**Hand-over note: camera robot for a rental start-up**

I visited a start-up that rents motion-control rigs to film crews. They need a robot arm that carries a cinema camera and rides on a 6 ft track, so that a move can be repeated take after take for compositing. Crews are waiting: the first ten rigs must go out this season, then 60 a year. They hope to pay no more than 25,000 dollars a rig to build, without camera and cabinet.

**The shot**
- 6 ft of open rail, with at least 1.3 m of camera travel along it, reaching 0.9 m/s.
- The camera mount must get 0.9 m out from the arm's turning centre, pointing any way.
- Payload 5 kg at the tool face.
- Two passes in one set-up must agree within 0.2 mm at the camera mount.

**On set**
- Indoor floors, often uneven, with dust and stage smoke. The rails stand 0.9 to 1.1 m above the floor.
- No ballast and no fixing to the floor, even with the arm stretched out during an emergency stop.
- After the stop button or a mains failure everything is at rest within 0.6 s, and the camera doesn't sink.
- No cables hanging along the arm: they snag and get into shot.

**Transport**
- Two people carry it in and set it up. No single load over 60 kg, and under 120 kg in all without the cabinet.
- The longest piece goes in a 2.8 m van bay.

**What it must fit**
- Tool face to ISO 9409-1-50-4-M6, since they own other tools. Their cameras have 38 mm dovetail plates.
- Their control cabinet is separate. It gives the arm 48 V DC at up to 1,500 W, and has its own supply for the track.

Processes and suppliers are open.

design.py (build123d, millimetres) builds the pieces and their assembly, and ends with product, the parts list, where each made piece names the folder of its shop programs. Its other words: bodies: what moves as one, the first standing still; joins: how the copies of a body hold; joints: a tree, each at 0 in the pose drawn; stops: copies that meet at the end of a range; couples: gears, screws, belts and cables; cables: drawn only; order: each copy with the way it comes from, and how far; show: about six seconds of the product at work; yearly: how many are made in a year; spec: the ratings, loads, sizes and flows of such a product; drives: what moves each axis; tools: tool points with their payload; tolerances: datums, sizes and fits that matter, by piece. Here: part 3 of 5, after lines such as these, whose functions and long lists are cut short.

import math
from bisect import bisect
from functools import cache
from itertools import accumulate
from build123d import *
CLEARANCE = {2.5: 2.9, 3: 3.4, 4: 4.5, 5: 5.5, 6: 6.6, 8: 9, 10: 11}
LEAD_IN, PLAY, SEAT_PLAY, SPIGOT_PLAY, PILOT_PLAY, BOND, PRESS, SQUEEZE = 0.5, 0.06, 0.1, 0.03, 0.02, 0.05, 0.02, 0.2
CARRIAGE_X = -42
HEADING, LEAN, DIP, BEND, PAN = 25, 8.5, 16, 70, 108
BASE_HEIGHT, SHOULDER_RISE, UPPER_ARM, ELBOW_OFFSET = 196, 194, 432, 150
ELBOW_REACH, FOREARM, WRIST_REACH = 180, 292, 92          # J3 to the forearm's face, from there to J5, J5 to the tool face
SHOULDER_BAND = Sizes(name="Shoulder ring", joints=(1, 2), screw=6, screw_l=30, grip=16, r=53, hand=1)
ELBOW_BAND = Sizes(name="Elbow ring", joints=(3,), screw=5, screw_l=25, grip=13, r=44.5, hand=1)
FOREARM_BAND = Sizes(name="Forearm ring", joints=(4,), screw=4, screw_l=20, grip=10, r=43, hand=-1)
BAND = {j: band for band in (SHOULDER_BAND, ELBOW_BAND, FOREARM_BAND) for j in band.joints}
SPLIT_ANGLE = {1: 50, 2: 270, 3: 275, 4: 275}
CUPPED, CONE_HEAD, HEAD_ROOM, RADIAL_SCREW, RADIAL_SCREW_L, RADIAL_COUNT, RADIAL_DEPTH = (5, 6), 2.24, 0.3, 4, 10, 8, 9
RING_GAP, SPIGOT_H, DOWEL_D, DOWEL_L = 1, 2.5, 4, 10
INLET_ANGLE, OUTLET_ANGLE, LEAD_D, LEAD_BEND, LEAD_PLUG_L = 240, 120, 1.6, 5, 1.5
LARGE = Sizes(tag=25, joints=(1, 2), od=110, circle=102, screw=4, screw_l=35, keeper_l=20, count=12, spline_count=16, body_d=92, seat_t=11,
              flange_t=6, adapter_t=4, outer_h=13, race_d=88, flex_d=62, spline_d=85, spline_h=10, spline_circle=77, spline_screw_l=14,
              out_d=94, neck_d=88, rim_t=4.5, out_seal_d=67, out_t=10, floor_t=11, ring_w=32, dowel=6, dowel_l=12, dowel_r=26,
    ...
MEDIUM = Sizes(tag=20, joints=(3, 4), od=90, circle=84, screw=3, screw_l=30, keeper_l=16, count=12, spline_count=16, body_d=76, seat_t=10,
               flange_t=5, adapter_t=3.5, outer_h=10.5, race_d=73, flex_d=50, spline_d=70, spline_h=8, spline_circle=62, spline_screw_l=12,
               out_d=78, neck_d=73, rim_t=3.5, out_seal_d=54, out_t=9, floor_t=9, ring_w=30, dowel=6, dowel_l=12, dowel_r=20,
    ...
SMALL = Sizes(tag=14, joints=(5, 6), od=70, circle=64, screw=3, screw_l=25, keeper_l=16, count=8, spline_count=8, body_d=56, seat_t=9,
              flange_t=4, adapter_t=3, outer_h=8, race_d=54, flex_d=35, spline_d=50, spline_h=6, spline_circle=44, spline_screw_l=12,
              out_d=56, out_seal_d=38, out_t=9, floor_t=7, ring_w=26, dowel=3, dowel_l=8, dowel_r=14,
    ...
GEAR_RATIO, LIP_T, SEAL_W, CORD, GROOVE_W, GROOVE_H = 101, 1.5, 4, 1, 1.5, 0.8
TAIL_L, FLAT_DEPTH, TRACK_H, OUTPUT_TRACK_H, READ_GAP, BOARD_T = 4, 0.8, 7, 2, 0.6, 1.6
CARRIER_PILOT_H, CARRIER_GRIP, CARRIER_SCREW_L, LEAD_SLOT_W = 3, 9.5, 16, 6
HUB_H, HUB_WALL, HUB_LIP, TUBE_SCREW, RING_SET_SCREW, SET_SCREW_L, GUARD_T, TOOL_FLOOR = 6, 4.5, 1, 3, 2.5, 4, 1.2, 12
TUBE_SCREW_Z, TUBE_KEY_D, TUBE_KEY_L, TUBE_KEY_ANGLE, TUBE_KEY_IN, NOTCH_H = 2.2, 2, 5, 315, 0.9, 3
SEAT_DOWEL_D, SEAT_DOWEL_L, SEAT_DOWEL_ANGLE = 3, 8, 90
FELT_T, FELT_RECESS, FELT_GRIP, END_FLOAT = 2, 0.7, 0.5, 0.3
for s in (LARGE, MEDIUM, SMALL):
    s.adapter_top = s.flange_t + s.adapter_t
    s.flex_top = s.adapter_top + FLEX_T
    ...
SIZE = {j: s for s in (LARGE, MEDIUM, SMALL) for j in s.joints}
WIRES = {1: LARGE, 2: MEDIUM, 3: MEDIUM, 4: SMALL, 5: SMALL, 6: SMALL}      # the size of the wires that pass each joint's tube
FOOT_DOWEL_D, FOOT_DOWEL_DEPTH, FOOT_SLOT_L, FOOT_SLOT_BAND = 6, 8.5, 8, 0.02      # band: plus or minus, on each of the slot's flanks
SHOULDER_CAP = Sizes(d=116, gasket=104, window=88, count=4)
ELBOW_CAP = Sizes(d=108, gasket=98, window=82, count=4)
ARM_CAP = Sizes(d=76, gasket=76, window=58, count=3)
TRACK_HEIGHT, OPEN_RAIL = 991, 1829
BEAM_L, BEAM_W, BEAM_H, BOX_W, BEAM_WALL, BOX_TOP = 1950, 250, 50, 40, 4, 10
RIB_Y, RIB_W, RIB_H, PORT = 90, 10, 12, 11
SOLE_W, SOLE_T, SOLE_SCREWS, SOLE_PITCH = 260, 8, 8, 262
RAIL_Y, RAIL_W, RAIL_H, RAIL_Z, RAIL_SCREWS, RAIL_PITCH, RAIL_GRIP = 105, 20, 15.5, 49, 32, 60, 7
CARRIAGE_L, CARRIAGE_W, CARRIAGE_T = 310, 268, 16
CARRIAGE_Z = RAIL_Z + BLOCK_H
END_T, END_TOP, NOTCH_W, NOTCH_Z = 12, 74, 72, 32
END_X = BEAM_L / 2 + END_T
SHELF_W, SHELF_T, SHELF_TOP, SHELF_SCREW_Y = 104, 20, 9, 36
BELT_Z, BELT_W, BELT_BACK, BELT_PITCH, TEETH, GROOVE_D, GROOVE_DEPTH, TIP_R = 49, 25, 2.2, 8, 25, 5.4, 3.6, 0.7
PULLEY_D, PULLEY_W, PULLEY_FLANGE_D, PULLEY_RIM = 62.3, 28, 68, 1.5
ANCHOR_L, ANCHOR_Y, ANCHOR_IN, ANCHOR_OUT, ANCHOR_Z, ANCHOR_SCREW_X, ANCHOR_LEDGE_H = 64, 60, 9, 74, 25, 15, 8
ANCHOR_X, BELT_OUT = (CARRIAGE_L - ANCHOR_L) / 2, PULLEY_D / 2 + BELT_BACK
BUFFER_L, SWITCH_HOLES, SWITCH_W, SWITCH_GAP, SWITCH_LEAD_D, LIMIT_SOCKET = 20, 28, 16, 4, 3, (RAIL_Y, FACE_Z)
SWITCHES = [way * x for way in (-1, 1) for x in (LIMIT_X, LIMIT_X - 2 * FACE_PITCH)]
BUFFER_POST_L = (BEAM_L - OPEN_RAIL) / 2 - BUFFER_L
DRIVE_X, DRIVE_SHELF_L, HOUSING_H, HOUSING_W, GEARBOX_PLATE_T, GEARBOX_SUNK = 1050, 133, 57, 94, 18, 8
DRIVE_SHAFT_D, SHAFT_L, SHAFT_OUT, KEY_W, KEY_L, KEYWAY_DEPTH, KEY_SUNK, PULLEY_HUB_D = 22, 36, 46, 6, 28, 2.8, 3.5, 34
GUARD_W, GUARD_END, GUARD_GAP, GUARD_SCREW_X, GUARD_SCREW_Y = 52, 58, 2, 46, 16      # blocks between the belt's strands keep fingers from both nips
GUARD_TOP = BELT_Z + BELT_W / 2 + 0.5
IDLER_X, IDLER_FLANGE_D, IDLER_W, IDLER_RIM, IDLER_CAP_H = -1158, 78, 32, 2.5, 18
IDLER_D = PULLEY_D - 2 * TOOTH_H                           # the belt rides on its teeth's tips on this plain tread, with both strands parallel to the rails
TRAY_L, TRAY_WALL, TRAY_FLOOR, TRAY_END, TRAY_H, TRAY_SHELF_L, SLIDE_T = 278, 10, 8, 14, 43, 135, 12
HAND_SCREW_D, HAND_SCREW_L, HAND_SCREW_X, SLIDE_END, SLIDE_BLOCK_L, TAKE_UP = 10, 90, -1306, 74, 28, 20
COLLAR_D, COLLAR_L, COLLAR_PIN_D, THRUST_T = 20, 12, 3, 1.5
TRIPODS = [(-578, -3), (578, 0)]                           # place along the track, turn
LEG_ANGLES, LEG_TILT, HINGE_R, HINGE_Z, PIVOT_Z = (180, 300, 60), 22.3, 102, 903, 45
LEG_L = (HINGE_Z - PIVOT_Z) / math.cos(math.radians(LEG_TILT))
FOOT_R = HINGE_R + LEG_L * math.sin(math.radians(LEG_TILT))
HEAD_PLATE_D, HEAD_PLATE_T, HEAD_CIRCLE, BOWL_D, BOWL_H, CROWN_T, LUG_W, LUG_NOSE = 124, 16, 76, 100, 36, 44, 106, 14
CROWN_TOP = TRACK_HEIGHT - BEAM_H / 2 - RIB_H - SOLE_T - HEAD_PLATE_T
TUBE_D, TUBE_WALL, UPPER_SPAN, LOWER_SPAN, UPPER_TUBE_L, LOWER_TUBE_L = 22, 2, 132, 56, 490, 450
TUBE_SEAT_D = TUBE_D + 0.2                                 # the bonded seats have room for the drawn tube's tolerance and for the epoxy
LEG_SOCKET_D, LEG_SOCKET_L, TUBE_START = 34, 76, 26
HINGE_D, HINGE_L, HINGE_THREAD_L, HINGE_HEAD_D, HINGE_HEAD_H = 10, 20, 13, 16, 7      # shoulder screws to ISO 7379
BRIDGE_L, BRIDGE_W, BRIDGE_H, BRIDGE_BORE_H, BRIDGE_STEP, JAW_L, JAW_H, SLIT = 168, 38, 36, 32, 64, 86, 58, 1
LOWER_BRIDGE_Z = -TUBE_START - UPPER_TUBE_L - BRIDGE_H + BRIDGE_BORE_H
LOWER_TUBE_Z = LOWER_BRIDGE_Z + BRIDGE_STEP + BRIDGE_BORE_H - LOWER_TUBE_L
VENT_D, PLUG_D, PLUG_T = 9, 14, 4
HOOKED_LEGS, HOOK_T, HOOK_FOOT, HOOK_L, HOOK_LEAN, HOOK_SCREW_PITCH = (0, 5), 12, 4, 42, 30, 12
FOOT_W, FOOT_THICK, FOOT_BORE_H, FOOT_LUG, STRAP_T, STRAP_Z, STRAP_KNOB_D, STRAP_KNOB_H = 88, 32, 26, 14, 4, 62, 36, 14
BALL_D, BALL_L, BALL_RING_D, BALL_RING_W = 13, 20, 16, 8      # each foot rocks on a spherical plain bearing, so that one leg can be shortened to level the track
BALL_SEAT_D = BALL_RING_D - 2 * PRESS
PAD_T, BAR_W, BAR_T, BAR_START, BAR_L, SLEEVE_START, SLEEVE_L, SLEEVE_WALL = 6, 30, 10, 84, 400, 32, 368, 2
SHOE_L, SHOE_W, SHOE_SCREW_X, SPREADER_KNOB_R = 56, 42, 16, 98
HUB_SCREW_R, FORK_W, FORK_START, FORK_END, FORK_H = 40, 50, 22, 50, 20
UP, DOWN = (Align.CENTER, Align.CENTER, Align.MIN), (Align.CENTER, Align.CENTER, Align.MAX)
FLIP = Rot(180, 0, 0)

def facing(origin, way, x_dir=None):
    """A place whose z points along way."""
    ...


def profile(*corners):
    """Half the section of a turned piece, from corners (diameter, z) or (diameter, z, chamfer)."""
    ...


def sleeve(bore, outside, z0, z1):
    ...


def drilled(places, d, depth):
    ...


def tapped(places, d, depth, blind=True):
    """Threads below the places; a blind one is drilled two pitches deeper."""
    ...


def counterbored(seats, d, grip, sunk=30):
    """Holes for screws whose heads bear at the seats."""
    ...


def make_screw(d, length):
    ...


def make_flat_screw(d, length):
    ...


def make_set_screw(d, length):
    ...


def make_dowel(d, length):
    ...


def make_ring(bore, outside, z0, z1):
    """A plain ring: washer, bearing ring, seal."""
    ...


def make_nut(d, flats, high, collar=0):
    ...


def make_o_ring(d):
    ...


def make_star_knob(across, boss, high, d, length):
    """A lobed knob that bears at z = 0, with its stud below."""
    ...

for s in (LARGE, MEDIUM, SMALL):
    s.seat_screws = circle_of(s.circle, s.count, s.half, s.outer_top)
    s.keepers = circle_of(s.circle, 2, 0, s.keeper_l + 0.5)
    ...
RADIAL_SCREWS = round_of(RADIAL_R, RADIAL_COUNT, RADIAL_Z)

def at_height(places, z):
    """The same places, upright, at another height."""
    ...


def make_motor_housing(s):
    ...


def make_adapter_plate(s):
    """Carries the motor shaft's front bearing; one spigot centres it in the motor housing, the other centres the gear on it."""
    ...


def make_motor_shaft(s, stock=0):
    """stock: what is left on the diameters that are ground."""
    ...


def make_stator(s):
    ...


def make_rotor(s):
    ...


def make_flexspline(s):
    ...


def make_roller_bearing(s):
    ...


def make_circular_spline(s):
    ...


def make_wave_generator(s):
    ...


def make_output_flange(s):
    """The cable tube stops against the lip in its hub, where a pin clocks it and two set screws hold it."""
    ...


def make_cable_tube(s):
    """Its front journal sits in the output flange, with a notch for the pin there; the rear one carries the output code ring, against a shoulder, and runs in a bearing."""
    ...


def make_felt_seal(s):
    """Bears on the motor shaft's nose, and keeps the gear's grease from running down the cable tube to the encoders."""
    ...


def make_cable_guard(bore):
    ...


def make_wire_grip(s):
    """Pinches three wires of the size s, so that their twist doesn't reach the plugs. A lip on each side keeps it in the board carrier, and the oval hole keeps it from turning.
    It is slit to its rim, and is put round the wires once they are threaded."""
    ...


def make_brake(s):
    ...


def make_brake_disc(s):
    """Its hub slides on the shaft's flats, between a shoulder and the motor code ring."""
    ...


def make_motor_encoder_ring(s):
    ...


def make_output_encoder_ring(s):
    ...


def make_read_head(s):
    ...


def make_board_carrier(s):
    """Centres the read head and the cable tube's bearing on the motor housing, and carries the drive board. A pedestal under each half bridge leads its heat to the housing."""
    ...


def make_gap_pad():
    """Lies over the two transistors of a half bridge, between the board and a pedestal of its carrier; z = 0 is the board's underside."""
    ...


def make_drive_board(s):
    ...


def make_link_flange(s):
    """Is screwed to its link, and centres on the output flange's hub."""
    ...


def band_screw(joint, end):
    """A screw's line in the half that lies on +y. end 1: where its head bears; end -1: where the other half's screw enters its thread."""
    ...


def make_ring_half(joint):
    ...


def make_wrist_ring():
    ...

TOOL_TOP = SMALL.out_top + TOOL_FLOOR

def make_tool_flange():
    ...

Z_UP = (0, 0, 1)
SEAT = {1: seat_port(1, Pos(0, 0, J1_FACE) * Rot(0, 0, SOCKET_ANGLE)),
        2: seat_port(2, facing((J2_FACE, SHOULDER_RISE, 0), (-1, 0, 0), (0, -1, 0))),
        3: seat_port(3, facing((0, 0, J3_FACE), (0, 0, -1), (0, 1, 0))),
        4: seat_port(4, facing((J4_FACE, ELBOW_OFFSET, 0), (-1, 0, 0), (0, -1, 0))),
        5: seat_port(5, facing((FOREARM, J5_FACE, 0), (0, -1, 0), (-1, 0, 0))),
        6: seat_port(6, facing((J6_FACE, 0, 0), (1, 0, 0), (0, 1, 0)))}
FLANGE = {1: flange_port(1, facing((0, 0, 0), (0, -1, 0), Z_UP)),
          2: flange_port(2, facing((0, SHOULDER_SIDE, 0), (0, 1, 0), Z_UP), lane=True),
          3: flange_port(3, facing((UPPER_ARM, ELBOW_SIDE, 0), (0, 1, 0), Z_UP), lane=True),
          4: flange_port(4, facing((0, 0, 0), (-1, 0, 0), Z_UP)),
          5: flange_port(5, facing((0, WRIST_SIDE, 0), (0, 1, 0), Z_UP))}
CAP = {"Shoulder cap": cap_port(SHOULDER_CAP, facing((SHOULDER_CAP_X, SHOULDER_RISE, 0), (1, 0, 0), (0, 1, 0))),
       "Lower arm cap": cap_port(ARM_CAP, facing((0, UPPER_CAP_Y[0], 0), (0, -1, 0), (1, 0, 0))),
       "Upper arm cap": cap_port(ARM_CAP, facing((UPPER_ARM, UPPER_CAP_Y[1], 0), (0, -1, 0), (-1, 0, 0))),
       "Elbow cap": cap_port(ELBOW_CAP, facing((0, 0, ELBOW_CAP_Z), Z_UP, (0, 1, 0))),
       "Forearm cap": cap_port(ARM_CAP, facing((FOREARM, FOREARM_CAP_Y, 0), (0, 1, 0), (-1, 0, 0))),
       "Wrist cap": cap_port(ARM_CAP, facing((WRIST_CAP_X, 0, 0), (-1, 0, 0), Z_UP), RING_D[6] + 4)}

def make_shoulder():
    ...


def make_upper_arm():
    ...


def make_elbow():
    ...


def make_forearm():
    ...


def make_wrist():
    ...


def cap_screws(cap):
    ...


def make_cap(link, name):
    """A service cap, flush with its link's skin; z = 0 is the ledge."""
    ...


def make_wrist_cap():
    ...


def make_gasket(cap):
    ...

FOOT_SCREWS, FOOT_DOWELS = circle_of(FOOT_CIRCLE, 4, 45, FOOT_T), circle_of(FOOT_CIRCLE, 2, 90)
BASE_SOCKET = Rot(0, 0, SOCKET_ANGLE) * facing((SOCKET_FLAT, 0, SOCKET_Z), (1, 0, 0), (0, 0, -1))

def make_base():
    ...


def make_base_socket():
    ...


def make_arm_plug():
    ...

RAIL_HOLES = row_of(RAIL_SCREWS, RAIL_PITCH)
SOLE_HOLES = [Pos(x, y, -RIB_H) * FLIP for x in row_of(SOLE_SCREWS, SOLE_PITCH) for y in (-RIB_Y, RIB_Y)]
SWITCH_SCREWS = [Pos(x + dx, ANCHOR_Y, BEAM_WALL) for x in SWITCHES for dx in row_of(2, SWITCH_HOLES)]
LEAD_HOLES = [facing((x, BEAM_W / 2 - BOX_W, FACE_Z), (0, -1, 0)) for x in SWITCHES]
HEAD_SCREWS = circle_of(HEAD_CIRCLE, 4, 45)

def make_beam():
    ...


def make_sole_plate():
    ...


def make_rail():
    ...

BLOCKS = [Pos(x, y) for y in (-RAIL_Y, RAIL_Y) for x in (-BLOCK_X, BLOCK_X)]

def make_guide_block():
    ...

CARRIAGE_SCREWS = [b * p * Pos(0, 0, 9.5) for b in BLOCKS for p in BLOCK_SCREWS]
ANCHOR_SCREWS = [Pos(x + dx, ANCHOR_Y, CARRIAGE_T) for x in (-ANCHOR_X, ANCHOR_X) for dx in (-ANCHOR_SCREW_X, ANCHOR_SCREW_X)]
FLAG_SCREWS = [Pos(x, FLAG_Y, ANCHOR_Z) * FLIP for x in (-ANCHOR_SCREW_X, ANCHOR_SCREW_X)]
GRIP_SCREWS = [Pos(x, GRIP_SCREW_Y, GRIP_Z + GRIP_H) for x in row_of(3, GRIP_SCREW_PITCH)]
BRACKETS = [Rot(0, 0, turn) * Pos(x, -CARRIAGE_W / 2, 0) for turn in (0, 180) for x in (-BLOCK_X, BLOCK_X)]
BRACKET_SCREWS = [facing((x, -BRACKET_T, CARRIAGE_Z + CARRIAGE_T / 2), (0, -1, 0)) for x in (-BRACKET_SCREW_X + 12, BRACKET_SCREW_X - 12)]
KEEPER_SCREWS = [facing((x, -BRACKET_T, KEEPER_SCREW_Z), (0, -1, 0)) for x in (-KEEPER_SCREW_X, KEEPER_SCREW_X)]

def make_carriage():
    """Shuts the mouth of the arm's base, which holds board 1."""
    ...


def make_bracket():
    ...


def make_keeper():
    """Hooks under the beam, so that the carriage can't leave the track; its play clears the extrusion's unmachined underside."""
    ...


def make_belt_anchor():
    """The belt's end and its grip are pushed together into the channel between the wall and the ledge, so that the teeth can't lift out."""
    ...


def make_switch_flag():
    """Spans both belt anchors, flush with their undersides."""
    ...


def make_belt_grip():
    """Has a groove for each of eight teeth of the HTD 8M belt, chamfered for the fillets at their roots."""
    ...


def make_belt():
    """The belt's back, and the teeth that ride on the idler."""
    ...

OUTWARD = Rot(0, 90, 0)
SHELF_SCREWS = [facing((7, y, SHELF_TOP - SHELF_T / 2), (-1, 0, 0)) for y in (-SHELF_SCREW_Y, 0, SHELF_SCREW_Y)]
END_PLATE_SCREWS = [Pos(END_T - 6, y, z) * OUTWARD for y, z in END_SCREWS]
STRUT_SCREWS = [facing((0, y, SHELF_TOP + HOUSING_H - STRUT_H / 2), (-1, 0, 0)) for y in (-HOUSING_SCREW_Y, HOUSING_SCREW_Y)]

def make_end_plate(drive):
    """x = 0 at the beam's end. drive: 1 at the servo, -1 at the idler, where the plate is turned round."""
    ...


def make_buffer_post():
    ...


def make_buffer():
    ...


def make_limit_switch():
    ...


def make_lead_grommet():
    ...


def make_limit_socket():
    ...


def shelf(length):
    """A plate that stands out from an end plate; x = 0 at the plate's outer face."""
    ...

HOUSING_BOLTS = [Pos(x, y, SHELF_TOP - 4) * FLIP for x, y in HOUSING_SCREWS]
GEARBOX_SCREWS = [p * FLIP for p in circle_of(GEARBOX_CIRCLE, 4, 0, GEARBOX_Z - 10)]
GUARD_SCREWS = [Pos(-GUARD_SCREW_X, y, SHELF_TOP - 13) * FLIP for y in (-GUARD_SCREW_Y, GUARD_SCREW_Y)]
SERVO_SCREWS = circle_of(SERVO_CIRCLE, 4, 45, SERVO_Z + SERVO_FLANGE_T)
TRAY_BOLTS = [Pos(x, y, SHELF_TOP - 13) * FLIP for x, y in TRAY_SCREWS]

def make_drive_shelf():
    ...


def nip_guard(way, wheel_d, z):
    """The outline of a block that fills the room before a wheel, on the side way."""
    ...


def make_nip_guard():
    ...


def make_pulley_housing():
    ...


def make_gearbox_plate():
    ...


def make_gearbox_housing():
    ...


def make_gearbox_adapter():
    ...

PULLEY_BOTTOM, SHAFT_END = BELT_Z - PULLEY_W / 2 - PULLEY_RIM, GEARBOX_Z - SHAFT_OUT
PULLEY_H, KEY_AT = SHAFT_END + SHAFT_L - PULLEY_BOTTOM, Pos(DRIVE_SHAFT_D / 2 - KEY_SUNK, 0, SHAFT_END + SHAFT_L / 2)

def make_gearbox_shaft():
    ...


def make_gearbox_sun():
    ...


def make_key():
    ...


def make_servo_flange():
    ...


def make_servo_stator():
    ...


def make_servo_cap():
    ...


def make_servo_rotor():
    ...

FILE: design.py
def make_pulley():
    top = PULLEY_W + 2 * PULLEY_RIM
    with BuildPart() as pulley:
        with BuildSketch() as teeth:
            Circle(PULLEY_D / 2)
            with PolarLocations(PULLEY_D / 2, TEETH):
                SlotOverall(2 * GROOVE_DEPTH, GROOVE_D, mode=Mode.SUBTRACT)
            fillet([v for v in teeth.vertices() if math.hypot(v.X, v.Y) > PULLEY_D / 2 - 0.01], TIP_R)
        extrude(amount=top)
        for z in (0, top - PULLEY_RIM):
            revolve(sleeve(0, PULLEY_FLANGE_D, z, z + PULLEY_RIM), Axis.Z)
        revolve(profile((0, top), (PULLEY_HUB_D, top), (PULLEY_HUB_D, PULLEY_H, LEAD_IN), (0, PULLEY_H)), Axis.Z)
        with BuildSketch():
            Circle(DRIVE_SHAFT_D / 2)
            Rectangle(DRIVE_SHAFT_D / 2 + KEYWAY_DEPTH, KEY_W, align=(Align.MIN, Align.CENTER))      # keyway to DIN 6885
        extrude(amount=PULLEY_H, mode=Mode.SUBTRACT)
    return pulley.part


def make_tray_shelf():
    with BuildPart() as plate:
        shelf(TRAY_SHELF_L)
        counterbored([Rot(0, 0, 180) * p for p in TRAY_BOLTS], 4, 13)
    return plate.part


def make_tray():
    """The tensioner's channel; x = 0 at the end plate."""
    floor = SHELF_TOP + TRAY_FLOOR
    with BuildPart() as tray:
        with Locations((0, 0, SHELF_TOP)):
            Box(TRAY_L, SHELF_W, TRAY_H + 8, align=(Align.MAX, Align.CENTER, Align.MIN))
        with BuildSketch(Plane.XY.offset(floor)):
            with Locations((TRAY_END - TRAY_L, 0)):
                RectangleRounded(TRAY_L + 20, SHELF_W - 2 * TRAY_WALL, 9, align=(Align.MIN, Align.CENTER))
        extrude(amount=TRAY_H, mode=Mode.SUBTRACT)
        for length, z in ((TRAY_L - TRAY_END, SHELF_TOP + TRAY_H), (50, NOTCH_Z)):
            with Locations((0, 0, z)):
                Box(length, SHELF_W, TRAY_H, align=(Align.MAX, Align.CENTER, Align.MIN), mode=Mode.SUBTRACT)
        with BuildSketch(Plane.XY.offset(SHELF_TOP)):
            with Locations((IDLER_X + END_X, 0)):
                SlotCenterToCenter(TAKE_UP, CLEARANCE[10])
        extrude(amount=TRAY_FLOOR, mode=Mode.SUBTRACT)
        tapped([p * FLIP for p in at_height(TRAY_BOLTS, SHELF_TOP)], 4, 14)
        drilled([facing((-TRAY_L, 0, BELT_Z), (-1, 0, 0))], CLEARANCE[HAND_SCREW_D], TRAY_END)
    return tray.part


SLIDE_Z, IDLER_Z = SHELF_TOP + TRAY_FLOOR, BELT_Z - IDLER_W / 2
SLIDE_THREAD = facing((-SLIDE_END, 0, BELT_Z), (-1, 0, 0))


def make_slide():
    guard = nip_guard(1, IDLER_FLANGE_D, SLIDE_Z)
    with BuildPart() as slide:
        with BuildSketch(Plane.XY.offset(SLIDE_Z)):
            with Locations(((GUARD_END - SLIDE_END) / 2, 0)):
                RectangleRounded(SLIDE_END + GUARD_END, SHELF_W - 2 * TRAY_WALL - 0.3, 4)
        extrude(amount=SLIDE_T)
        extrude(guard, GUARD_TOP - SLIDE_Z)
        with Locations((SLIDE_BLOCK_L / 2 - SLIDE_END, 0, SLIDE_Z)):
            Box(SLIDE_BLOCK_L, 30, GUARD_TOP - SLIDE_Z, align=UP)
        revolve(sleeve(0, 15, SLIDE_Z, IDLER_Z), Axis.Z)
        drilled([Pos(0, 0, IDLER_Z)], 10.2, IDLER_Z - SLIDE_Z)
        tapped([SLIDE_THREAD], HAND_SCREW_D, SLIDE_BLOCK_L, blind=False)
    return slide.part


HAND_SCREW = facing((HAND_SCREW_X, 0, BELT_Z), (-1, 0, 0), Z_UP)
COLLAR_SEAT = HAND_SCREW_X + END_X + TRAY_L + THRUST_T     # along the hand screw, from its knob
COLLAR_PIN = Pos(COLLAR_D / 2, 0, COLLAR_L / 2) * OUTWARD


def make_hand_screw():
    with BuildPart() as screw:
        add(make_star_knob(56, 20, 34, HAND_SCREW_D, HAND_SCREW_L))
        drilled([Pos(0, 0, COLLAR_SEAT) * COLLAR_PIN], COLLAR_PIN_D, COLLAR_D)
    return screw.part


def make_hand_screw_nut():
    """The thrust collar: it is pinned to the hand screw, and turns on a bronze washer."""
    with BuildPart() as collar:
        revolve(profile((HAND_SCREW_D, 0), (COLLAR_D, 0, LEAD_IN), (COLLAR_D, COLLAR_L, LEAD_IN), (HAND_SCREW_D, COLLAR_L)), Axis.Z)
        drilled([COLLAR_PIN], COLLAR_PIN_D, COLLAR_D)
    return collar.part


def make_idler():
    w, rim, seat = IDLER_W, IDLER_RIM, 26 - PRESS
    with BuildPart() as idler:
        revolve(profile((seat, 0, LEAD_IN), (IDLER_FLANGE_D, 0), (IDLER_FLANGE_D, rim), (IDLER_D, rim), (IDLER_D, w - rim), (IDLER_FLANGE_D, w - rim), (IDLER_FLANGE_D, w),
                        (seat, w, LEAD_IN), (seat, w - 8), (22, w - 8), (22, 8), (seat, 8)), Axis.Z)
    return idler.part


def make_idler_spacer():
    with BuildPart() as spacer:
        revolve(profile((10.2, 0), (15, 0, 0.3), (15, IDLER_W - 16, 0.3), (10.2, IDLER_W - 16)), Axis.Z)
    return spacer.part


def make_idler_cap():
    with BuildPart() as cap:
        revolve(profile((10.2, 0), (15, 0), (15, 2), (44, 2, LEAD_IN), (44, 12, 3), (22, 12), (22, IDLER_CAP_H, 1), (10.2, IDLER_CAP_H)), Axis.Z)
    return cap.part


# ---------------------------------------------------------------- tripods
HEAD_BOLTS = [Pos(0, 0, -9) * p * FLIP for p in HEAD_SCREWS]


def make_head_plate():
    """z = 0 under the sole plate; the spigot centres in the crown's 100 mm bowl."""
    low = -HEAD_PLATE_T - 6
    with BuildPart() as plate:
        revolve(profile((0, low), (BOWL_D - 0.2, low, 1), (BOWL_D - 0.2, -HEAD_PLATE_T), (HEAD_PLATE_D, -HEAD_PLATE_T, LEAD_IN), (HEAD_PLATE_D, 0, LEAD_IN), (0, 0)), Axis.Z)
        counterbored(HEAD_BOLTS, 6, 9)
        tapped([Pos(0, 0, 0)], 10, -low, blind=False)
    return plate.part


def make_crown():
    with BuildPart() as crown:
        with BuildSketch() as plan:
            with PolarLocations(0, 3, LEG_ANGLES[0]):
                Rectangle(HINGE_R + LUG_NOSE, LUG_W, align=(Align.MIN, Align.CENTER))
            fillet([v for v in plan.vertices() if math.hypot(v.X, v.Y) < HINGE_R], 20)
            with PolarLocations(HINGE_R - 17, 3, LEG_ANGLES[0]):
                RectangleRounded(46, 56, 9, mode=Mode.SUBTRACT)
        extrude(amount=-CROWN_T)
        drilled([Pos(0, 0, 0)], BOWL_D, BOWL_H)
        drilled([Pos(0, 0, 0)], CLEARANCE[10], CROWN_T)
        tapped([Rot(0, 0, a) * facing((HINGE_R, way * LUG_W / 2, HINGE_Z - CROWN_TOP), (0, way, 0)) for a in LEG_ANGLES for way in (-1, 1)], 8, 16)
    return crown.part


SOCKET_FACE = (UPPER_SPAN - LUG_W) / 2
HINGE_SCREW = facing((0, HINGE_L - SOCKET_FACE, 0), (0, 1, 0))


def make_hinge_screw():
    """Its shoulder is drawn tight against the crown, and the leg swings on it."""
    with BuildPart() as screw:
        revolve(profile((0, -HINGE_L - HINGE_THREAD_L), (8, -HINGE_L - HINGE_THREAD_L, 0.6), (8, -HINGE_L), (HINGE_D - 0.03, -HINGE_L), (HINGE_D - 0.03, 0),
                        (HINGE_HEAD_D, 0), (HINGE_HEAD_D, HINGE_HEAD_H, 0.8), (0, HINGE_HEAD_H)), Axis.Z)
        with BuildSketch(Plane.XY.offset(HINGE_HEAD_H)):
            RegularPolygon(2.5, 6, major_radius=False)
        extrude(amount=-4, mode=Mode.SUBTRACT)
    return screw.part


@cache
def make_leg_socket():
    """Bonded on an upper tube; the origin lies on the hinge, the flat faces -y."""
    d = LEG_SOCKET_D
    with BuildPart() as socket:
        revolve(profile((TUBE_SEAT_D, -LEG_SOCKET_L, LEAD_IN), (d, -LEG_SOCKET_L, 1.5), (d, 17, 6), (0, 17), (0, -TUBE_START), (TUBE_SEAT_D, -TUBE_START)), Axis.Z)
        with Locations((0, -SOCKET_FACE, -32)):
            Box(d, d, 60, align=(Align.CENTER, Align.MAX, Align.MIN), mode=Mode.SUBTRACT)
        drilled([HINGE_SCREW], HINGE_D, d)
        drilled([HINGE_SCREW * Pos(0, 0, -SEAT_PLAY) * FLIP], HINGE_HEAD_D + 1, d)
    return socket.part


def make_leg_tube(length):
    with BuildPart() as tube:
        revolve(sleeve(TUBE_D - 2 * TUBE_WALL, TUBE_D, 0, length), Axis.Z)
    return tube.part


def pair(span, z=0):
    return [Pos(0, y, z) for y in (-span / 2, span / 2)]

HOOK_SCREWS = [facing((-BRIDGE_W / 2, 0, z), (-1, 0, 0)) for z in (8, 8 + HOOK_SCREW_PITCH)]


@cache
def make_upper_bridge():
    """Holds the lower tubes and slides on the upper ones."""
    with BuildPart() as bridge:
        with BuildSketch():
            RectangleRounded(BRIDGE_W, BRIDGE_L, 12)
        extrude(amount=BRIDGE_H)
        drilled(pair(UPPER_SPAN, BRIDGE_H), TUBE_D + 0.2, BRIDGE_H)
        drilled(pair(LOWER_SPAN, BRIDGE_BORE_H), TUBE_SEAT_D, BRIDGE_BORE_H)
        tapped(HOOK_SCREWS, 4, 10)
    return bridge.part


def make_leg_hook():
    """On one leg of each tripod, for the band that keeps the folded legs together."""
    back, knee = -BRIDGE_W / 2, BRIDGE_H - 4
    with BuildPart() as hook:
        with BuildSketch(Plane.XZ):
            with Locations((back, 2)):
                Rectangle(HOOK_FOOT, knee - 2, align=(Align.MAX, Align.MIN))
            with Locations(Pos(back - HOOK_FOOT, knee) * Rot(0, 0, 90 + HOOK_LEAN) * Pos(HOOK_L / 2, 0)):
                SlotCenterToCenter(HOOK_L, 2 * HOOK_FOOT)
        extrude(amount=HOOK_T / 2, both=True)
        drilled([p * FLIP * Pos(0, 0, 1) for p in HOOK_SCREWS], CLEARANCE[4], HOOK_FOOT + 2)
    return hook.part


def make_bridge_plug():
    """Shuts the vent through which a bonded tube's seat is filled."""
    with BuildPart() as plug:
        revolve(profile((0, -PLUG_T), (PLUG_D, -PLUG_T, 1.5), (PLUG_D, 0), (VENT_D + SQUEEZE, 0), (VENT_D + SQUEEZE, 6, LEAD_IN), (0, 6)), Axis.Z)
    return plug.part


LEVER = Pos(BRIDGE_W / 2, 0, JAW_H / 2) * OUTWARD


def make_lower_bridge():
    """Holds the upper tubes; its jaw clamps the lower ones."""
    with BuildPart() as bridge:
        with BuildSketch():
            RectangleRounded(BRIDGE_W, BRIDGE_L, 12)
            with Locations((-SLIT / 2, 0)):
                RectangleRounded(BRIDGE_W, JAW_L + 16, 7, align=(Align.MIN, Align.CENTER), mode=Mode.SUBTRACT)
        extrude(amount=BRIDGE_H)
        with Locations((-SLIT / 2, 0)):
            Box((BRIDGE_W - SLIT) / 2, JAW_L, JAW_H, align=(Align.MAX, Align.CENTER, Align.MIN))
        drilled(pair(UPPER_SPAN, BRIDGE_H), TUBE_SEAT_D, BRIDGE_BORE_H)
        drilled(pair(UPPER_SPAN, BRIDGE_H), VENT_D, BRIDGE_H)
        drilled(pair(LOWER_SPAN, JAW_H), TUBE_D, JAW_H)
        tapped([LEVER], 8, BRIDGE_W, blind=False)
    return bridge.part


def make_leg_jaw():
    with BuildPart() as jaw:
        with Locations((SLIT / 2, 0)):
            Box((BRIDGE_W - SLIT) / 2, JAW_L, JAW_H, align=(Align.MIN, Align.CENTER, Align.MIN))
        fillet(jaw.edges().filter_by(Axis.Z).group_by(Axis.X)[-1], 8)
        drilled(pair(LOWER_SPAN, JAW_H), TUBE_D, JAW_H)
        drilled([LEVER], CLEARANCE[8], BRIDGE_W)
    return jaw.part


def make_clamp_lever():
    """Its handle lies along -x."""
    with BuildPart() as lever:
        revolve(profile((0, -35), (8, -35, 0.6), (8, 0), (18, 0), (18, 6), (24, 8), (24, 24, 3), (0, 24)), Axis.Z)
        with BuildSketch(Plane.XZ) as side:
            Polygon((0, 10), (0, 22), (-40, 19), (-104, 16), (-104, 5), (-40, 7), align=None)
            fillet(side.vertices().group_by(Axis.X)[0], 4)
        extrude(amount=8, both=True)
    return lever.part


STRAP_BOLT = Pos(FOOT_THICK / 2 + STRAP_T, 0, STRAP_Z) * OUTWARD
TUBE_FOOT = LOWER_TUBE_Z + LEG_L


def make_foot_block():
    """The origin lies on the pivot."""
    half, lug, top = FOOT_W / 2, FOOT_LUG / 2, TUBE_FOOT + FOOT_BORE_H
    with BuildPart() as block:
        with BuildSketch(Plane.YZ) as plan:
            Polygon((-lug, -12), (lug, -12), (lug, 24), (half, TUBE_FOOT - 8), (half, top), (-half, top), (-half, TUBE_FOOT - 8), (-lug, 24), align=None)
            fillet([v for v in plan.vertices() if 0 < v.Y < top - 1], 7)
        extrude(amount=FOOT_THICK / 2, both=True)
        drilled(pair(LOWER_SPAN, top), TUBE_SEAT_D, FOOT_BORE_H)
        drilled([facing((0, lug, 0), (0, 1, 0))], BALL_SEAT_D, FOOT_LUG)
        drilled([STRAP_BOLT], CLEARANCE[6], FOOT_THICK + STRAP_T)
    return block.part


def make_foot_ball():
    with BuildPart() as ball:
        Sphere(BALL_D / 2)
        Cylinder(5, BALL_L)
        Cylinder(4.02, BALL_L, mode=Mode.SUBTRACT)
    return ball.part


def make_foot_ring():
    with BuildPart() as ring:
        Cylinder(BALL_RING_D / 2, BALL_RING_W)
        Sphere((BALL_D + PLAY) / 2, mode=Mode.SUBTRACT)
    return ring.part


def make_foot_strap():
    """A rubber loop by which the foot is pulled out."""
    with BuildPart() as strap:
        with BuildSketch():
            with Locations((-12, 0)):
                SlotOverall(50, 26)
            with Locations((-46, 0)):
                SlotOverall(58, 44)
                SlotOverall(44, 30, mode=Mode.SUBTRACT)
            Circle(CLEARANCE[6] / 2, mode=Mode.SUBTRACT)
        extrude(amount=STRAP_T)
    return strap.part


def make_strap_nut():
    with BuildPart() as nut:
        add(make_star_knob(STRAP_KNOB_D, 16, STRAP_KNOB_H, 6, 2))
        drilled([Pos(0, 0, STRAP_KNOB_H)], 6, STRAP_KNOB_H + 2)
    return nut.part


SHOE_Z = PAD_T + BAR_T - PIVOT_Z
PIVOT_SCREW = facing((0, SHOE_W / 2, 0), (0, 1, 0))
SHOE_SCREWS = [Pos(x, 0, SHOE_Z - 4.5) * FLIP for x in (-SHOE_SCREW_X, SHOE_SCREW_X)]


def make_shoe():
    ear = (SHOE_W - BALL_L - BOND) / 2
    with BuildPart() as shoe:
        with BuildSketch(Plane.XZ) as side:
            Polygon((-SHOE_L / 2, SHOE_Z), (SHOE_L / 2, SHOE_Z), (SHOE_L / 2, SHOE_Z + 8), (11, 13), (-11, 13), (-SHOE_L / 2, SHOE_Z + 8), align=None)
            fillet(side.vertices().group_by(Axis.Y)[-1], 10)
        extrude(amount=SHOE_W / 2, both=True)
        with Locations((0, 0, SHOE_Z + 8)):
            Box(SHOE_L, SHOE_W - 2 * ear, 40, align=UP, mode=Mode.SUBTRACT)
        drilled([PIVOT_SCREW], 8.2, ear)
        tapped([PIVOT_SCREW * Pos(0, 0, ear - SHOE_W)], 8, ear, blind=False)
        tapped(at_height(SHOE_SCREWS, SHOE_Z + 8), 5, 8, blind=False)
    return shoe.part


def make_foot_pad():
    with BuildPart() as pad:
        with BuildSketch():
            RectangleRounded(SHOE_L + 4, BAR_W, 4)
        extrude(amount=PAD_T)
    return pad.part


def make_spreader_bar():
    """x = 0 at the tripod's middle."""
    with BuildPart() as bar:
        with Locations((BAR_START, 0, PAD_T)):
            Box(BAR_L, BAR_W, BAR_T, align=(Align.MIN, Align.CENTER, Align.MIN))
        counterbored([Pos(FOOT_R, 0, PIVOT_Z) * p for p in SHOE_SCREWS], 5, 4.5)
        tapped([Pos(SPREADER_KNOB_R, 0, PAD_T + BAR_T)], 6, BAR_T, blind=False)
    return bar.part


SLEEVE_TOP, SLEEVE_W, SLEEVE_H = PAD_T + BAR_T + SLEEVE_WALL, BAR_W + 1 + 2 * SLEEVE_WALL, BAR_T + 1 + 2 * SLEEVE_WALL
HUB_SCREW = facing((HUB_SCREW_R, FORK_W / 2, SLEEVE_TOP - SLEEVE_H / 2), (0, 1, 0))


def make_spreader_sleeve():
    with BuildPart() as tube:
        with BuildSketch(Plane.YZ.offset(SLEEVE_START)), Locations((0, SLEEVE_TOP - SLEEVE_H / 2)):
            Rectangle(SLEEVE_W, SLEEVE_H)
            Rectangle(SLEEVE_W - 2 * SLEEVE_WALL, SLEEVE_H - 2 * SLEEVE_WALL, mode=Mode.SUBTRACT)
        extrude(amount=SLEEVE_L)
        with BuildSketch(Plane.XY.offset(SLEEVE_TOP)), Locations((SPREADER_KNOB_R + 45, 0)):
            SlotCenterToCenter(100, CLEARANCE[6])
        extrude(amount=-SLEEVE_WALL, mode=Mode.SUBTRACT)
        drilled([HUB_SCREW], 5.2, FORK_W)
    return tube.part


def make_spreader_hub():
    """The three arms are hinged in its forks: lifted by its boss, it draws the feet together and folds up between the legs."""
    slot = SLEEVE_W + 0.4
    ear, screws = (FORK_W - slot) / 2, [Rot(0, 0, angle) * HUB_SCREW for angle in LEG_ANGLES]
    with BuildPart() as hub:
        with BuildSketch() as star:
            with PolarLocations(0, 3, LEG_ANGLES[0]):
                Rectangle(FORK_END, FORK_W, align=(Align.MIN, Align.CENTER))
            fillet([v for v in star.vertices() if math.hypot(v.X, v.Y) < FORK_END], 12)
            with PolarLocations(FORK_START, 3, LEG_ANGLES[0]):
                RectangleRounded(FORK_END, slot, 7, align=(Align.MIN, Align.CENTER), mode=Mode.SUBTRACT)
        extrude(amount=FORK_H)
        revolve(sleeve(0, 26, 0, SLEEVE_TOP + 16), Axis.Z)
        drilled(screws, 5.2, ear)
        tapped([p * Pos(0, 0, ear - FORK_W) for p in screws], 5, ear, blind=False)
    return hub.part


# ---------------------------------------------------------------- where each link stands
TRACK = Pos(0, 0, TRACK_HEIGHT - BEAM_H / 2)
CARRIAGE = TRACK * Pos(CARRIAGE_X, 0, 0)
DECK = CARRIAGE * Pos(0, 0, CARRIAGE_Z)
ENDS = [TRACK * Pos(BEAM_L / 2, 0, 0), TRACK * Rot(0, 0, 180) * Pos(BEAM_L / 2, 0, 0)]
DRIVE, IDLER, TRAY = (TRACK * Pos(x, 0, 0) for x in (DRIVE_X, IDLER_X, -END_X))
BUFFERS = [TRACK * facing((way * BEAM_L / 2, ANCHOR_Y, BELT_Z), (-way, 0, 0)) for way in (1, -1)]
ANCHORS = [CARRIAGE * Pos(x, 0, 0) for x in (-ANCHOR_X, ANCHOR_X)]
LINK = {"base": DECK * Pos(0, 0, CARRIAGE_T)}
LINK["shoulder"] = LINK["base"] * Pos(0, 0, BASE_HEIGHT) * Rot(0, 0, HEADING - 90) * Rot(90, 0, 0)
LINK["upper arm"] = LINK["shoulder"] * Pos(0, SHOULDER_RISE, 0) * Rot(-LEAN, 0, 0) * Rot(0, 0, 90) * FLIP
LINK["elbow"] = LINK["upper arm"] * Pos(UPPER_ARM, 0, 0) * Rot(-90, 0, 0) * Rot(0, 0, DIP + LEAN - 90)
LINK["forearm"] = LINK["elbow"] * Pos(-ELBOW_REACH, ELBOW_OFFSET, 0) * Rot(0, 180, 0) * Rot(-90, 0, 0)
LINK["wrist"] = LINK["forearm"] * Pos(FOREARM, 0, 0) * Rot(0, BEND, 0)
TOOL = LINK["wrist"] * Pos(WRIST_REACH, 0, 0) * Rot(0, -90, 0) * Rot(0, 0, PAN)
HOST = {1: "base", 2: "shoulder", 3: "elbow", 4: "elbow", 5: "forearm", 6: "wrist"}             # the link that holds a joint's cartridge
DRIVEN = {1: "shoulder", 2: "upper arm", 3: "upper arm", 4: "forearm", 5: "wrist", 6: "flange"}  # the link on its output
FIXED = {j: LINK[HOST[j]] * SEAT[j].at * Pos(0, 0, -SIZE[j].face) for j in SIZE}
OUTPUT = {j: LINK[DRIVEN[j]] * FLANGE[j].at * FLIP * Pos(0, 0, -SIZE[j].top) for j in FLANGE} | {6: TOOL * FLIP * Pos(0, 0, -TOOL_TOP)}
HALVES = {j: [OUTPUT[j] * Rot(0, 0, SPLIT_ANGLE[j] + turn) for turn in (0, 180)] for j in BAND}
CAP_LINK = {"Shoulder cap": "shoulder", "Lower arm cap": "upper arm", "Upper arm cap": "upper arm", "Elbow cap": "elbow", "Forearm cap": "forearm", "Wrist cap": "wrist"}
CAP_AT = {name: LINK[link] * CAP[name].at for name, link in CAP_LINK.items()}
STANDS = [Pos(x, 0, 0) * Rot(0, 0, turn) for x, turn in TRIPODS]
HEADS = [Pos(x, 0, CROWN_TOP + HEAD_PLATE_T) for x, _ in TRIPODS]
ARMS = [stand * Rot(0, 0, angle) for stand in STANDS for angle in LEG_ANGLES]
LEGS = [arm * Pos(HINGE_R, 0, HINGE_Z) * Rot(0, -LEG_TILT, 0) for arm in ARMS]
FEET = [leg * Pos(0, 0, -LEG_L) for leg in LEGS]
HOOKS = [LEGS[k] * Pos(0, 0, LOWER_BRIDGE_Z + BRIDGE_STEP) for k in HOOKED_LEGS]
SHOES = [arm * Pos(FOOT_R, 0, PIVOT_Z) for arm in ARMS]
SOCKETS = [leg * Rot(0, 0, turn) * Pos(0, UPPER_SPAN / 2, 0) for leg in LEGS for turn in (180, 0)]
RED_SOCKETS = (1, 4, 7, 10)
HERE = [Location()]


def copies(piece, frames, places=HERE):
    return [piece.moved(frame * place) for frame in frames for place in places]


def fixed(s, piece, places=HERE):
    """Copies in the cartridges of one size, on their fixed side."""
    return copies(piece, [FIXED[j] for j in s.joints], places)


def turning(s, piece, places=HERE):
    """Copies in the cartridges of one size, on their output."""
    return copies(piece, [OUTPUT[j] for j in s.joints], places)


def shaft_bearings(s, outer):
    bore, outside, width = s.bearing
    ring = make_ring(s.race + 0.1, outside, 0, width) if outer else make_ring(bore, s.race, 0, width)
    return fixed(s, ring, [Pos(0, 0, z) for z in s.bearing_z])


def tube_bearings(s, outer):
    bore, outside, width = s.tube_bearing
    if outer:
        return fixed(s, make_ring(bore + 2.1, outside, 0, width), [Pos(0, 0, s.tube_end)])
    return turning(s, make_ring(bore, bore + 2, 0, width), [Pos(0, 0, s.tube_end)])


def gap_pads(s):
    return fixed(s, make_gap_pad(), s.gap_pads)


def guards(s):
    return turning(s, make_cable_guard(s.tube_bore), [Pos(0, 0, s.lip_top)])


def wire_grips(s):
    return copies(make_wire_grip(s), [FIXED[j] * Pos(0, 0, SIZE[j].carrier_back) * Rot(0, 0, OUTLET_ANGLE) for j in WIRES if WIRES[j] is s])


def seat_dowels(s):
    return fixed(s, make_dowel(SEAT_DOWEL_D, SEAT_DOWEL_L), [s.seat_dowel * Pos(0, 0, -SEAT_DOWEL_L / 2)])


def flange_dowels(s):
    return turning(s, make_dowel(s.dowel, s.dowel_l), [s.flange_dowel * Pos(0, 0, -s.dowel_l / 2)])


def tube_keys(s):
    return turning(s, make_dowel(TUBE_KEY_D, TUBE_KEY_L), [s.tube_key])


def felt_seals(s):
    return turning(s, make_felt_seal(s), [Pos(0, 0, s.spline_top + FELT_RECESS - FELT_T)])


def lip_seals(s):
    return fixed(s, make_ring(s.bearing[0], s.seal_d, s.seal_z, s.seal_z + SEAL_W))


def gear_seals(s):
    return fixed(s, make_o_ring(s.flex_seal_d), [Pos(0, 0, s.adapter_top - GROOVE_H + CORD / 2)])


def flange_seals(s):
    return turning(s, make_o_ring(s.out_seal_d), [Pos(0, 0, s.spline_top + GROOVE_H - CORD / 2)])


def boards(s):
    return fixed(s, make_drive_board(s), [Pos(0, 0, s.board_z) * FLIP])


def board_screws(s):
    return fixed(s, make_screw(s.small, 6), [p * Pos(0, 0, BOARD_T) for p in s.bosses])


def ring_halves(band):
    return copies(make_ring_half(band.joints[0]), [at for j in band.joints for at in HALVES[j]])


def ring_screws(band):
    return copies(make_screw(band.screw, band.screw_l), [at * band_screw(j, 1) for j in band.joints for at in HALVES[j]])


def link_screws(s):
    return copies(make_screw(s.link_screw, s.link_screw_l), [OUTPUT[j] for j in s.joints if j in FLANGE], s.link_screws)


if __name__ == "__main__":
    L, M, S = LARGE, MEDIUM, SMALL
    assembly = Compound(children=[
        TRACK * make_beam(),  # Beam-1
        TRACK * Pos(0, 0, -RIB_H - SOLE_T) * make_sole_plate(),  # Sole plate-1
        *copies(make_screw(5, 16), [TRACK], [p * Pos(0, 0, SOLE_T) for p in SOLE_HOLES]),  # Sole screw
        *copies(make_rail(), [TRACK], pair(2 * RAIL_Y, RAIL_Z)),  # Rail
        *copies(make_screw(5, 16), [TRACK * p for p in pair(2 * RAIL_Y, RAIL_Z + RAIL_GRIP)], [Pos(x, 0) for x in RAIL_HOLES]),  # Rail screw
        *copies(make_guide_block(), [CARRIAGE * Pos(0, 0, RAIL_Z)], BLOCKS),  # Guide block
        DECK * make_carriage(),  # Carriage-1
        *copies(make_screw(5, 16), [DECK], CARRIAGE_SCREWS),  # Carriage screw
        *copies(make_bracket(), [CARRIAGE], BRACKETS),  # Bracket
        *copies(make_keeper(), [CARRIAGE], BRACKETS),  # Keeper
        *copies(make_screw(4, 12), [CARRIAGE * b for b in BRACKETS], BRACKET_SCREWS),  # Bracket screw
        *copies(make_screw(4, 10), [CARRIAGE * b for b in BRACKETS], KEEPER_SCREWS),  # Keeper screw
        *copies(make_belt_anchor(), ANCHORS),  # Belt anchor
        *copies(make_belt_grip(), ANCHORS),  # Belt grip
        *copies(make_screw(6, 35), ANCHORS, GRIP_SCREWS),  # Grip screw
        *copies(make_screw(8, 30), [DECK], ANCHOR_SCREWS),  # Anchor screw
        CARRIAGE * make_switch_flag(),  # Switch flag-1
        *copies(make_flat_screw(4, 12), ANCHORS, FLAG_SCREWS),  # Flag screw
        TRACK * Pos((DRIVE_X + IDLER_X) / 2, 0, BELT_Z) * make_belt(),  # Belt-1
        ENDS[0] * make_end_plate(1),  # Drive end plate-1
        ENDS[1] * make_end_plate(-1),  # Idler end plate-1
        *copies(make_screw(5, 16), ENDS, END_PLATE_SCREWS),  # End screw
        *copies(make_screw(6, 20), ENDS, SHELF_SCREWS),  # Shelf screw
        *copies(make_buffer_post(), BUFFERS),  # Buffer post
        *copies(make_buffer(), BUFFERS, [Pos(0, 0, BUFFER_POST_L)]),  # Buffer
        *copies(make_screw(6, 25), BUFFERS, [Pos(0, 0, -END_T) * FLIP]),  # Buffer screw
        *copies(make_limit_switch(), [TRACK], [Pos(x, ANCHOR_Y, BEAM_WALL) for x in SWITCHES]),  # Limit switch
        *copies(make_screw(3, 10), [TRACK * Pos(0, 0, 6)], SWITCH_SCREWS),  # Switch screw
        *copies(make_lead_grommet(), [TRACK], LEAD_HOLES),  # Lead grommet
        ENDS[0] * Pos(END_T, *LIMIT_SOCKET) * OUTWARD * make_limit_socket(),  # Limit socket-1
        ENDS[0] * Pos(END_T, 0, 0) * make_drive_shelf(),  # Drive shelf-1
        DRIVE * make_pulley_housing(),  # Pulley housing-1
        DRIVE * make_gearbox_plate(),  # Gearbox plate-1
        *copies(make_screw(6, 70), [DRIVE], HOUSING_BOLTS),  # Housing screw
        *copies(make_screw(5, 25), ENDS[:1], STRUT_SCREWS),  # Strut screw
        DRIVE * make_nip_guard(),  # Nip guard-1
        *copies(make_screw(5, 20), [DRIVE], GUARD_SCREWS),  # Guard screw
        DRIVE * make_gearbox_housing(),  # Gearbox housing-1
        DRIVE * make_gearbox_adapter(),  # Gearbox adapter-1
        DRIVE * make_gearbox_shaft(),  # Gearbox shaft-1
        DRIVE * make_gearbox_sun(),  # Gearbox sun-1
        *copies(make_screw(6, 20), [DRIVE], GEARBOX_SCREWS),  # Gearbox screw
        DRIVE * make_servo_flange(),  # Servo flange-1
        DRIVE * make_servo_stator(),  # Servo stator-1
        DRIVE * make_servo_cap(),  # Servo cap-1
        DRIVE * make_servo_rotor(),  # Servo rotor-1
        *copies(make_screw(5, 20), [DRIVE], SERVO_SCREWS),  # Servo screw
        DRIVE * Pos(0, 0, PULLEY_BOTTOM) * make_pulley(),  # Pulley-1
        DRIVE * KEY_AT * make_key(),  # Key-1
        DRIVE * Pos(0, 0, PULLEY_BOTTOM - 3) * make_ring(9, 32, 0, 3),  # Pulley washer-1
        DRIVE * Pos(0, 0, PULLEY_BOTTOM - 3) * FLIP * make_screw(8, 20),  # Pulley screw-1
        ENDS[1] * Pos(END_T, 0, 0) * make_tray_shelf(),  # Tray shelf-1
        TRAY * make_tray(),  # Tray-1
        *copies(make_screw(4, 25), [TRAY], TRAY_BOLTS),  # Tray screw
        IDLER * make_slide(),  # Slide-1
        IDLER * Pos(0, 0, IDLER_Z) * make_idler(),  # Idler-1
        *copies(make_ring(10, 15.1, 0, 8), [IDLER], [Pos(0, 0, IDLER_Z + z) for z in (0, IDLER_W - 8)]),  # Idler bearing inner
        *copies(make_ring(15.2, 26, 0, 8), [IDLER], [Pos(0, 0, IDLER_Z + z) for z in (0, IDLER_W - 8)]),  # Idler bearing outer
        IDLER * Pos(0, 0, IDLER_Z + 8) * make_idler_spacer(),  # Idler spacer-1
        IDLER * Pos(0, 0, IDLER_Z + IDLER_W) * make_idler_cap(),  # Idler cap-1
        IDLER * Pos(0, 0, IDLER_Z + IDLER_W + IDLER_CAP_H) * make_screw(10, 90),  # Idler axle-1
        IDLER * Pos(0, 0, SHELF_TOP - 2) * make_ring(10.5, 20, 0, 2),  # Axle washer-1
        IDLER * Pos(0, 0, SHELF_TOP - 2) * FLIP * make_nut(10, 16, 8.4, 3),  # Axle nut-1
        TRACK * HAND_SCREW * make_hand_screw(),  # Hand screw-1
        TRACK * HAND_SCREW * Pos(0, 0, COLLAR_SEAT) * make_hand_screw_nut(),  # Hand screw nut-1
        TRACK * HAND_SCREW * Pos(0, 0, COLLAR_SEAT) * COLLAR_PIN * FLIP * make_dowel(COLLAR_PIN_D, COLLAR_D),  # Collar pin-1
        TRACK * HAND_SCREW * Pos(0, 0, COLLAR_SEAT - THRUST_T) * make_ring(HAND_SCREW_D + 0.2, COLLAR_D, 0, THRUST_T),  # Thrust washer-1

        *copies(make_head_plate(), HEADS),  # Head plate
        *copies(make_screw(6, 16), HEADS, HEAD_BOLTS),  # Head screw
        *copies(make_crown(), STANDS, [Pos(0, 0, CROWN_TOP)]),  # Crown
        *copies(make_star_knob(70, 28, 26, 10, 55), STANDS, [Pos(0, 0, CROWN_TOP - CROWN_T) * FLIP]),  # Tie down
        *copies(make_leg_socket(), [p for k, p in enumerate(SOCKETS) if k not in RED_SOCKETS]),  # Leg socket
        *copies(make_leg_socket(), [SOCKETS[k] for k in RED_SOCKETS]),  # Red socket
        *copies(make_hinge_screw(), SOCKETS, [HINGE_SCREW]),  # Hinge screw
        *copies(make_leg_tube(UPPER_TUBE_L), LEGS, pair(UPPER_SPAN, -TUBE_START - UPPER_TUBE_L)),  # Upper tube
        *copies(make_leg_tube(LOWER_TUBE_L), LEGS, pair(LOWER_SPAN, LOWER_TUBE_Z)),  # Lower tube
        *copies(make_upper_bridge(), LEGS, [Pos(0, 0, LOWER_BRIDGE_Z + BRIDGE_STEP)]),  # Upper bridge
        *copies(make_lower_bridge(), LEGS, [Pos(0, 0, LOWER_BRIDGE_Z)]),  # Lower bridge
        *copies(make_bridge_plug(), LEGS, pair(UPPER_SPAN, LOWER_BRIDGE_Z)),  # Bridge plug
        *copies(make_leg_hook(), HOOKS),  # Leg hook
        *copies(make_screw(4, 12), HOOKS, [p * Pos(0, 0, HOOK_FOOT) for p in HOOK_SCREWS]),  # Hook screw
        *copies(make_leg_jaw(), LEGS, [Pos(0, 0, LOWER_BRIDGE_Z)]),  # Leg jaw
        *copies(make_clamp_lever(), LEGS, [Pos(0, 0, LOWER_BRIDGE_Z) * LEVER]),  # Clamp lever
        *copies(make_foot_block(), FEET),  # Foot block
        *copies(make_foot_ring(), FEET, [Rot(90, 0, 0)]),  # Foot ring
        *copies(make_foot_ball(), FEET, [Rot(90, 0, 0)]),  # Foot ball
        *copies(make_foot_strap(), FEET, [STRAP_BOLT * Pos(0, 0, -STRAP_T)]),  # Foot strap
        *copies(make_screw(6, 50), FEET, [STRAP_BOLT]),  # Strap bolt
        *copies(make_strap_nut(), FEET, [STRAP_BOLT * Pos(0, 0, -STRAP_T - FOOT_THICK) * FLIP]),  # Strap nut
        *copies(make_shoe(), SHOES),  # Shoe

        *copies(make_screw(8, 40), SHOES, [PIVOT_SCREW]),  # Pivot screw
        *copies(make_screw(5, 12), SHOES, SHOE_SCREWS),  # Shoe screw
        *copies(make_foot_pad(), ARMS, [Pos(FOOT_R, 0, 0)]),  # Foot pad
        *copies(make_spreader_bar(), ARMS),  # Spreader bar
        *copies(make_spreader_sleeve(), ARMS),  # Spreader sleeve
        *copies(make_star_knob(58, 18, 22, 6, 12), ARMS, [Pos(SPREADER_KNOB_R, 0, SLEEVE_TOP)]),  # Spreader knob
        *copies(make_screw(5, FORK_W), ARMS, [HUB_SCREW]),  # Hub screw
        *copies(make_spreader_hub(), STANDS),  # Spreader hub

        LINK["base"] * make_base(),  # Base-1
        *copies(make_screw(8, 25), [LINK["base"]], FOOT_SCREWS),  # Base screw
        *copies(make_dowel(FOOT_DOWEL_D, 16), [LINK["base"] * Pos(0, 0, -FOOT_DOWEL_DEPTH)], FOOT_DOWELS),  # Base dowel
        LINK["base"] * BASE_SOCKET * make_base_socket(),  # Base socket-1
        LINK["base"] * BASE_SOCKET * make_arm_plug(),  # Arm plug-1
        LINK["shoulder"] * make_shoulder(),  # Shoulder-1
        LINK["upper arm"] * make_upper_arm(),  # Upper arm-1
        LINK["elbow"] * make_elbow(),  # Elbow-1
        LINK["forearm"] * make_forearm(),  # Forearm-1
        LINK["wrist"] * make_wrist(),  # Wrist-1
        CAP_AT["Shoulder cap"] * make_cap("Shoulder", "Shoulder cap"),  # Shoulder cap-1
        CAP_AT["Lower arm cap"] * make_cap("Upper arm", "Lower arm cap"),  # Lower arm cap-1
        CAP_AT["Upper arm cap"] * make_cap("Upper arm", "Upper arm cap"),  # Upper arm cap-1
        CAP_AT["Elbow cap"] * make_cap("Elbow", "Elbow cap"),  # Elbow cap-1
        CAP_AT["Forearm cap"] * make_cap("Forearm", "Forearm cap"),  # Forearm cap-1
        CAP_AT["Wrist cap"] * make_wrist_cap(),  # Wrist cap-1
        CAP_AT["Shoulder cap"] * make_gasket(SHOULDER_CAP),  # Shoulder gasket-1
        CAP_AT["Elbow cap"] * make_gasket(ELBOW_CAP),  # Elbow gasket-1
        *copies(make_gasket(ARM_CAP), [at for name, at in CAP_AT.items() if CAP[name].cap is ARM_CAP]),  # Arm gasket
        *[at * place * make_screw(3, 8) for name, at in CAP_AT.items() for place in cap_screws(CAP[name].cap)],  # Cap screw
        *ring_halves(SHOULDER_BAND),  # Shoulder ring
        *ring_halves(ELBOW_BAND),  # Elbow ring
        *ring_halves(FOREARM_BAND),  # Forearm ring
        OUTPUT[5] * make_wrist_ring(),  # Wrist ring-1
        OUTPUT[6] * make_tool_flange(),  # Tool flange-1
        *[OUTPUT[j] * Pos(SIZE[j].link_circle / 2, 0, SIZE[j].top - DOWEL_L / 2) * make_dowel(DOWEL_D, DOWEL_L) for j in FLANGE],  # Ring dowel
        *ring_screws(SHOULDER_BAND),  # Shoulder ring screw
        *ring_screws(ELBOW_BAND),  # Elbow ring screw
        *ring_screws(FOREARM_BAND),  # Forearm ring screw
        *turning(S, make_flat_screw(RADIAL_SCREW, RADIAL_SCREW_L), RADIAL_SCREWS),  # Ring screw

        *fixed(L, make_motor_housing(L)),  # Motor housing 25
        *seat_dowels(L),  # Seat dowel 25
        *fixed(L, make_stator(L)),  # Stator 25
        *fixed(L, make_rotor(L)),  # Rotor 25
        *fixed(L, make_motor_shaft(L)),  # Motor shaft 25
        *shaft_bearings(L, outer=False),  # Bearing inner 25
        *shaft_bearings(L, outer=True),  # Bearing outer 25
        *fixed(L, make_adapter_plate(L)),  # Adapter plate 25
        *lip_seals(L),  # Lip seal 25
        *gear_seals(L),  # Gear seal 25
        *fixed(L, make_flexspline(L)),  # Flexspline 25
        *fixed(L, make_roller_bearing(L)),  # Roller bearing 25
        *fixed(L, make_wave_generator(L)),  # Wave generator 25
        *turning(L, make_circular_spline(L)),  # Circular spline 25
        *fixed(L, make_screw(L.screw, L.keeper_l), L.keepers),  # Gear screw 25
        *fixed(L, make_screw(L.screw, L.screw_l), L.seat_screws),  # Seat screw 25
        *turning(L, make_output_flange(L)),  # Output flange 25
        *flange_dowels(L),  # Flange dowel 25
        *tube_keys(L),  # Tube key 25
        *flange_seals(L),  # Flange seal 25
        *felt_seals(L),  # Felt seal 25
        *turning(L, make_screw(L.screw, L.spline_screw_l), L.spline_screws),  # Spline screw 25
        *turning(L, make_cable_tube(L)),  # Cable tube 25
        *turning(L, make_set_screw(TUBE_SCREW, SET_SCREW_L), L.tube_screws),  # Tube screw 25
        *tube_bearings(L, outer=False),  # Tube bearing inner 25
        *tube_bearings(L, outer=True),  # Tube bearing outer 25
        *guards(L),  # Cable guard 25
        *fixed(L, make_brake(L)),  # Brake 25
        *fixed(L, make_brake_disc(L)),  # Brake disc 25
        *fixed(L, make_screw(L.small, L.brake_screw_l), L.brake_screws),  # Brake screw 25
        *fixed(L, make_motor_encoder_ring(L)),  # Motor code ring 25
        *fixed(L, make_set_screw(RING_SET_SCREW, SET_SCREW_L), [L.ring_set_screw]),  # Code ring screw 25
        *turning(L, make_output_encoder_ring(L)),  # Output code ring 25
        *fixed(L, make_read_head(L)),  # Read head 25
        *wire_grips(L),  # Wire grip 25
        *fixed(L, make_board_carrier(L)),  # Board carrier 25
        *fixed(L, make_screw(L.small, CARRIER_SCREW_L), L.carrier_screws),  # Carrier screw 25
        *gap_pads(L),  # Gap pad 25
        *boards(L),  # Drive board 25
        *board_screws(L),  # Board screw 25
        *turning(L, make_link_flange(L)),  # Link flange 25
        *link_screws(L),  # Link screw 25

        *fixed(M, make_motor_housing(M)),  # Motor housing 20
        *seat_dowels(M),  # Seat dowel 20
        *fixed(M, make_stator(M)),  # Stator 20
        *fixed(M, make_rotor(M)),  # Rotor 20
        *fixed(M, make_motor_shaft(M)),  # Motor shaft 20
        *shaft_bearings(M, outer=False),  # Bearing inner 20
        *shaft_bearings(M, outer=True),  # Bearing outer 20
        *fixed(M, make_adapter_plate(M)),  # Adapter plate 20
        *lip_seals(M),  # Lip seal 20
        *gear_seals(M),  # Gear seal 20
        *fixed(M, make_flexspline(M)),  # Flexspline 20
        *fixed(M, make_roller_bearing(M)),  # Roller bearing 20
        *fixed(M, make_wave_generator(M)),  # Wave generator 20
        *turning(M, make_circular_spline(M)),  # Circular spline 20
        *fixed(M, make_screw(M.screw, M.keeper_l), M.keepers),  # Gear screw 20
        *fixed(M, make_screw(M.screw, M.screw_l), M.seat_screws),  # Seat screw 20
        *turning(M, make_output_flange(M)),  # Output flange 20
        *flange_dowels(M),  # Flange dowel 20
        *tube_keys(M),  # Tube key 20
        *flange_seals(M),  # Flange seal 20
        *felt_seals(M),  # Felt seal 20
        *turning(M, make_screw(M.screw, M.spline_screw_l), M.spline_screws),  # Spline screw 20
        *turning(M, make_cable_tube(M)),  # Cable tube 20
        *turning(M, make_set_screw(TUBE_SCREW, SET_SCREW_L), M.tube_screws),  # Tube screw 20
        *tube_bearings(M, outer=False),  # Tube bearing inner 20
        *tube_bearings(M, outer=True),  # Tube bearing outer 20
        *guards(M),  # Cable guard 20
        *fixed(M, make_brake(M)),  # Brake 20
        *fixed(M, make_brake_disc(M)),  # Brake disc 20
        *fixed(M, make_screw(M.small, M.brake_screw_l), M.brake_screws),  # Brake screw 20
        *fixed(M, make_motor_encoder_ring(M)),  # Motor code ring 20
        *fixed(M, make_set_screw(RING_SET_SCREW, SET_SCREW_L), [M.ring_set_screw]),  # Code ring screw 20
        *turning(M, make_output_encoder_ring(M)),  # Output code ring 20
